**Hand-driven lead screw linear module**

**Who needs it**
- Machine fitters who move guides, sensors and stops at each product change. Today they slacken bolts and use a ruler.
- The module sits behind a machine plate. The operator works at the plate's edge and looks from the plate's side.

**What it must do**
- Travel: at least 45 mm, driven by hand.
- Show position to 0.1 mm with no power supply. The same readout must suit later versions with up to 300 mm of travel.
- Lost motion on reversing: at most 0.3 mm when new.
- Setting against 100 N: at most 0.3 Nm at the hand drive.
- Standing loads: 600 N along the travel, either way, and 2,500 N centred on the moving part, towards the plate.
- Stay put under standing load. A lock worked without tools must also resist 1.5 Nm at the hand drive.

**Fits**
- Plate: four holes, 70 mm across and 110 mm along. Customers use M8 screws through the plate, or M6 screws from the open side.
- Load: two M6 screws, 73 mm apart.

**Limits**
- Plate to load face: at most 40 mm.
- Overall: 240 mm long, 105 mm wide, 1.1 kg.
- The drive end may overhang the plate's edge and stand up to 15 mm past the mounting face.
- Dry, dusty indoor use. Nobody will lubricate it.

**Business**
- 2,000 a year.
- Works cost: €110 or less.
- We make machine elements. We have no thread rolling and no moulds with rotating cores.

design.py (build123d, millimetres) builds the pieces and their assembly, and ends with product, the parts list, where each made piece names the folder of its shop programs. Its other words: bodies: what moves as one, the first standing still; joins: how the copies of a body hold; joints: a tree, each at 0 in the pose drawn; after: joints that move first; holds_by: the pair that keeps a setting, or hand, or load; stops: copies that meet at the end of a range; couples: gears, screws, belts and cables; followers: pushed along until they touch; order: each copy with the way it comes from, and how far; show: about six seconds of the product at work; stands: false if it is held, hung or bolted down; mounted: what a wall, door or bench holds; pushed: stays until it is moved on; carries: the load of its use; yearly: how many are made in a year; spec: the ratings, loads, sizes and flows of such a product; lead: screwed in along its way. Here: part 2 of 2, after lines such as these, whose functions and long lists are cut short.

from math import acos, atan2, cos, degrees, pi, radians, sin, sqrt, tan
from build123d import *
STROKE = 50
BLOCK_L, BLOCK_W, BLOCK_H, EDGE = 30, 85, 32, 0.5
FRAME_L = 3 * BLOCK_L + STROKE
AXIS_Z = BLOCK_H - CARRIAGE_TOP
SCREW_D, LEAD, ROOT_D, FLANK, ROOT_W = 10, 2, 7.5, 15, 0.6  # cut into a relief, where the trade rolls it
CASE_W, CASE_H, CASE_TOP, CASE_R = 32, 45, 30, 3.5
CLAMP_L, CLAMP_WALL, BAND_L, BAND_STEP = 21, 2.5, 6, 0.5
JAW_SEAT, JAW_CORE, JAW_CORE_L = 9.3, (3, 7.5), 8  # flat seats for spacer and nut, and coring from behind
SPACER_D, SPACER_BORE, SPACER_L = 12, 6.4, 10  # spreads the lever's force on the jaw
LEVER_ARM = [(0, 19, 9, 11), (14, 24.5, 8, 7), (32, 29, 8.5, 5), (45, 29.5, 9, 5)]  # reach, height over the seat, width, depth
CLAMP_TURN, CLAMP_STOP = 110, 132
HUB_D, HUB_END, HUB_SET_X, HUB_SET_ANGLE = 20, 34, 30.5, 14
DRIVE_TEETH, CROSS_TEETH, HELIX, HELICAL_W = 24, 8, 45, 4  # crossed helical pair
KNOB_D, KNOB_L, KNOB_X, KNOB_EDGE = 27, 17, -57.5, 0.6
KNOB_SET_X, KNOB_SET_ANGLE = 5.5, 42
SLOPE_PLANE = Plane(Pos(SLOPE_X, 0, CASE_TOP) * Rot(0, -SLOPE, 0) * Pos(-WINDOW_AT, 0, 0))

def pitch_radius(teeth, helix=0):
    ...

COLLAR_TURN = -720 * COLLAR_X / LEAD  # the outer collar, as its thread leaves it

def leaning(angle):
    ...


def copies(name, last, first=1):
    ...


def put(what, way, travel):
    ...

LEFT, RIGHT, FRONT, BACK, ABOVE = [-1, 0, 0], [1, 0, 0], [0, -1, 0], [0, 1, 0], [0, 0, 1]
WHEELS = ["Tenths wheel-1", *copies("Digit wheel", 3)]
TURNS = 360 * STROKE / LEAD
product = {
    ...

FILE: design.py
    "order": [
        {"put": ["Carriage-1"]},
        put(copies("Liner", 2), RIGHT, 35),  # pinched shut
        put("Lead nut-1", RIGHT, 25),
        put(copies("Nut screw", 2), RIGHT, 35),
        put(copies("Guide shaft", 2), RIGHT, 70),
        put(copies("Pinch screw", 8, 5), ABOVE, 30),
        {**put("Lead screw-1", LEFT, 120), "lead": LEAD, "at": [0, 0, AXIS_Z]},
        {**put("Thrust collar-1", RIGHT, 40), "lead": LEAD, "at": [0, 0, AXIS_Z]},
        put("Collar screw-1", ABOVE, 25),  # slack for now
        {"group": "thrust end", "steps": [{"put": ["Thrust block-1"]}, put("Thrust bush-1", LEFT, 20), put("Thrust bush-2", RIGHT, 20)]},
        put("@thrust end", RIGHT, 40),
        {"group": "outer collar", "steps": [{"put": ["Thrust collar-2"]}, put("Collar screw-2", leaning(COLLAR_TURN), 25)]},
        # A key through the block holds the inner collar while the screw is run out five turns; the outer collar is locked there, flush with its end.
        # The screw is then run back until that collar seats, and the key locks the inner one.
        {**put("@outer collar", RIGHT, 20), "lead": LEAD, "at": [0, 0, AXIS_Z]},
        {"group": "drive end", "steps": [{"put": ["Drive block-1"]}, put("Guide bush-1", LEFT, 20)]},
        put("@drive end", LEFT, 110),
        put(copies("Pinch screw", 4) + copies("Pinch screw", 12, 9), ABOVE, 30),
        put("Clamp body-1", LEFT, 80),
        put(copies("Flange screw", 4), LEFT, 30),  # tightened once the locked jaws have centred the body
        put("Clamp nut-1", LEFT, 20),
        put("Clamp spacer-1", FRONT, 20),
        put(["Clamp screw-1", "Clamp lever-1"], FRONT, 50),  # run in by its socket, with the handle lifted
        {"group": "counter", "steps": [
            {"put": ["Counter frame-1"]},
            {"group": "wheels", "steps": [{"put": ["Wheel axle-1"]}, put(WHEELS[0], BACK, 30), *[step for k in (1, 2, 3) for step in (
                {"group": f"carrier {k}", "steps": [{"put": [f"Pinion carrier-{k}"]}, put(f"Carry pinion-{k}", FRONT, 10)]},
                put(f"@carrier {k}", BACK, 30), put(WHEELS[k], BACK, 30))]]},
            put("@wheels", LEFT, 30),
            {"put": ["Lay gear-1"], "path": [[1, 0, -1], [-20, 0, -20]]},
            put("Lay axle-1", BACK, 35),
            {**put("Hollow shaft-1", LEFT, 40), "lead": 2 * pi * pitch_radius(DRIVE_TEETH, HELIX), "at": [0, 0, AXIS_Z]},
            put("Counter housing-1", LEFT, 40),
            put("Window-1", list(SLOPE_PLANE.z_dir), 10)]},
        put("@counter", LEFT, 60),
        put("Counter set screw-1", leaning(HUB_SET_ANGLE), 10),
        put("Knob-1", LEFT, 20),
        put("Knob set screw-1", leaning(KNOB_SET_ANGLE), 15),
        put("Knob cap-1", LEFT, 10),
    ],
    "show": [
        {"move": {"clamp": CLAMP_TURN}, "seconds": 0.5},
        {"move": {"knob": 18}, "seconds": 3, "steady": True},
        {"move": {"knob": TURNS}, "seconds": 3, "steady": True},
        {"move": {"clamp": 0}, "seconds": 0.5},
    ],
    "stands": False,
    "mounted": ["Drive block-1", "Thrust block-1"],  # by their upper faces, with clamp and counter beyond the plate's edge
    "carries": [{"on": ["Carriage-1"], "newtons": 2800, "way": ABOVE}],
    "spec": {
        "size": [FRAME_L - KNOB_X + KNOB_L, BLOCK_W / 2 + JAW_SEAT + SPACER_L + LEVER_ARM[-1][1] + LEVER_ARM[-1][3] / 2, AXIS_Z + CASE_TOP + BAND_STEP],
        "grams": 950,
        "mates": [["Drive block-1", "M8"], ["Thrust block-1", "M8"], ["Carriage-1", "M6"]],
        "work": [{"drive": "knob", "by": "hand", "out": "travel", "travel": STROKE, "newtons": 100}],  # usual thrust while setting
        "loads": [{"on": "Carriage-1", "newtons": 700, "way": RIGHT}, {"on": "Carriage-1", "newtons": 2800, "way": ABOVE}],  # static ratings
    },
}
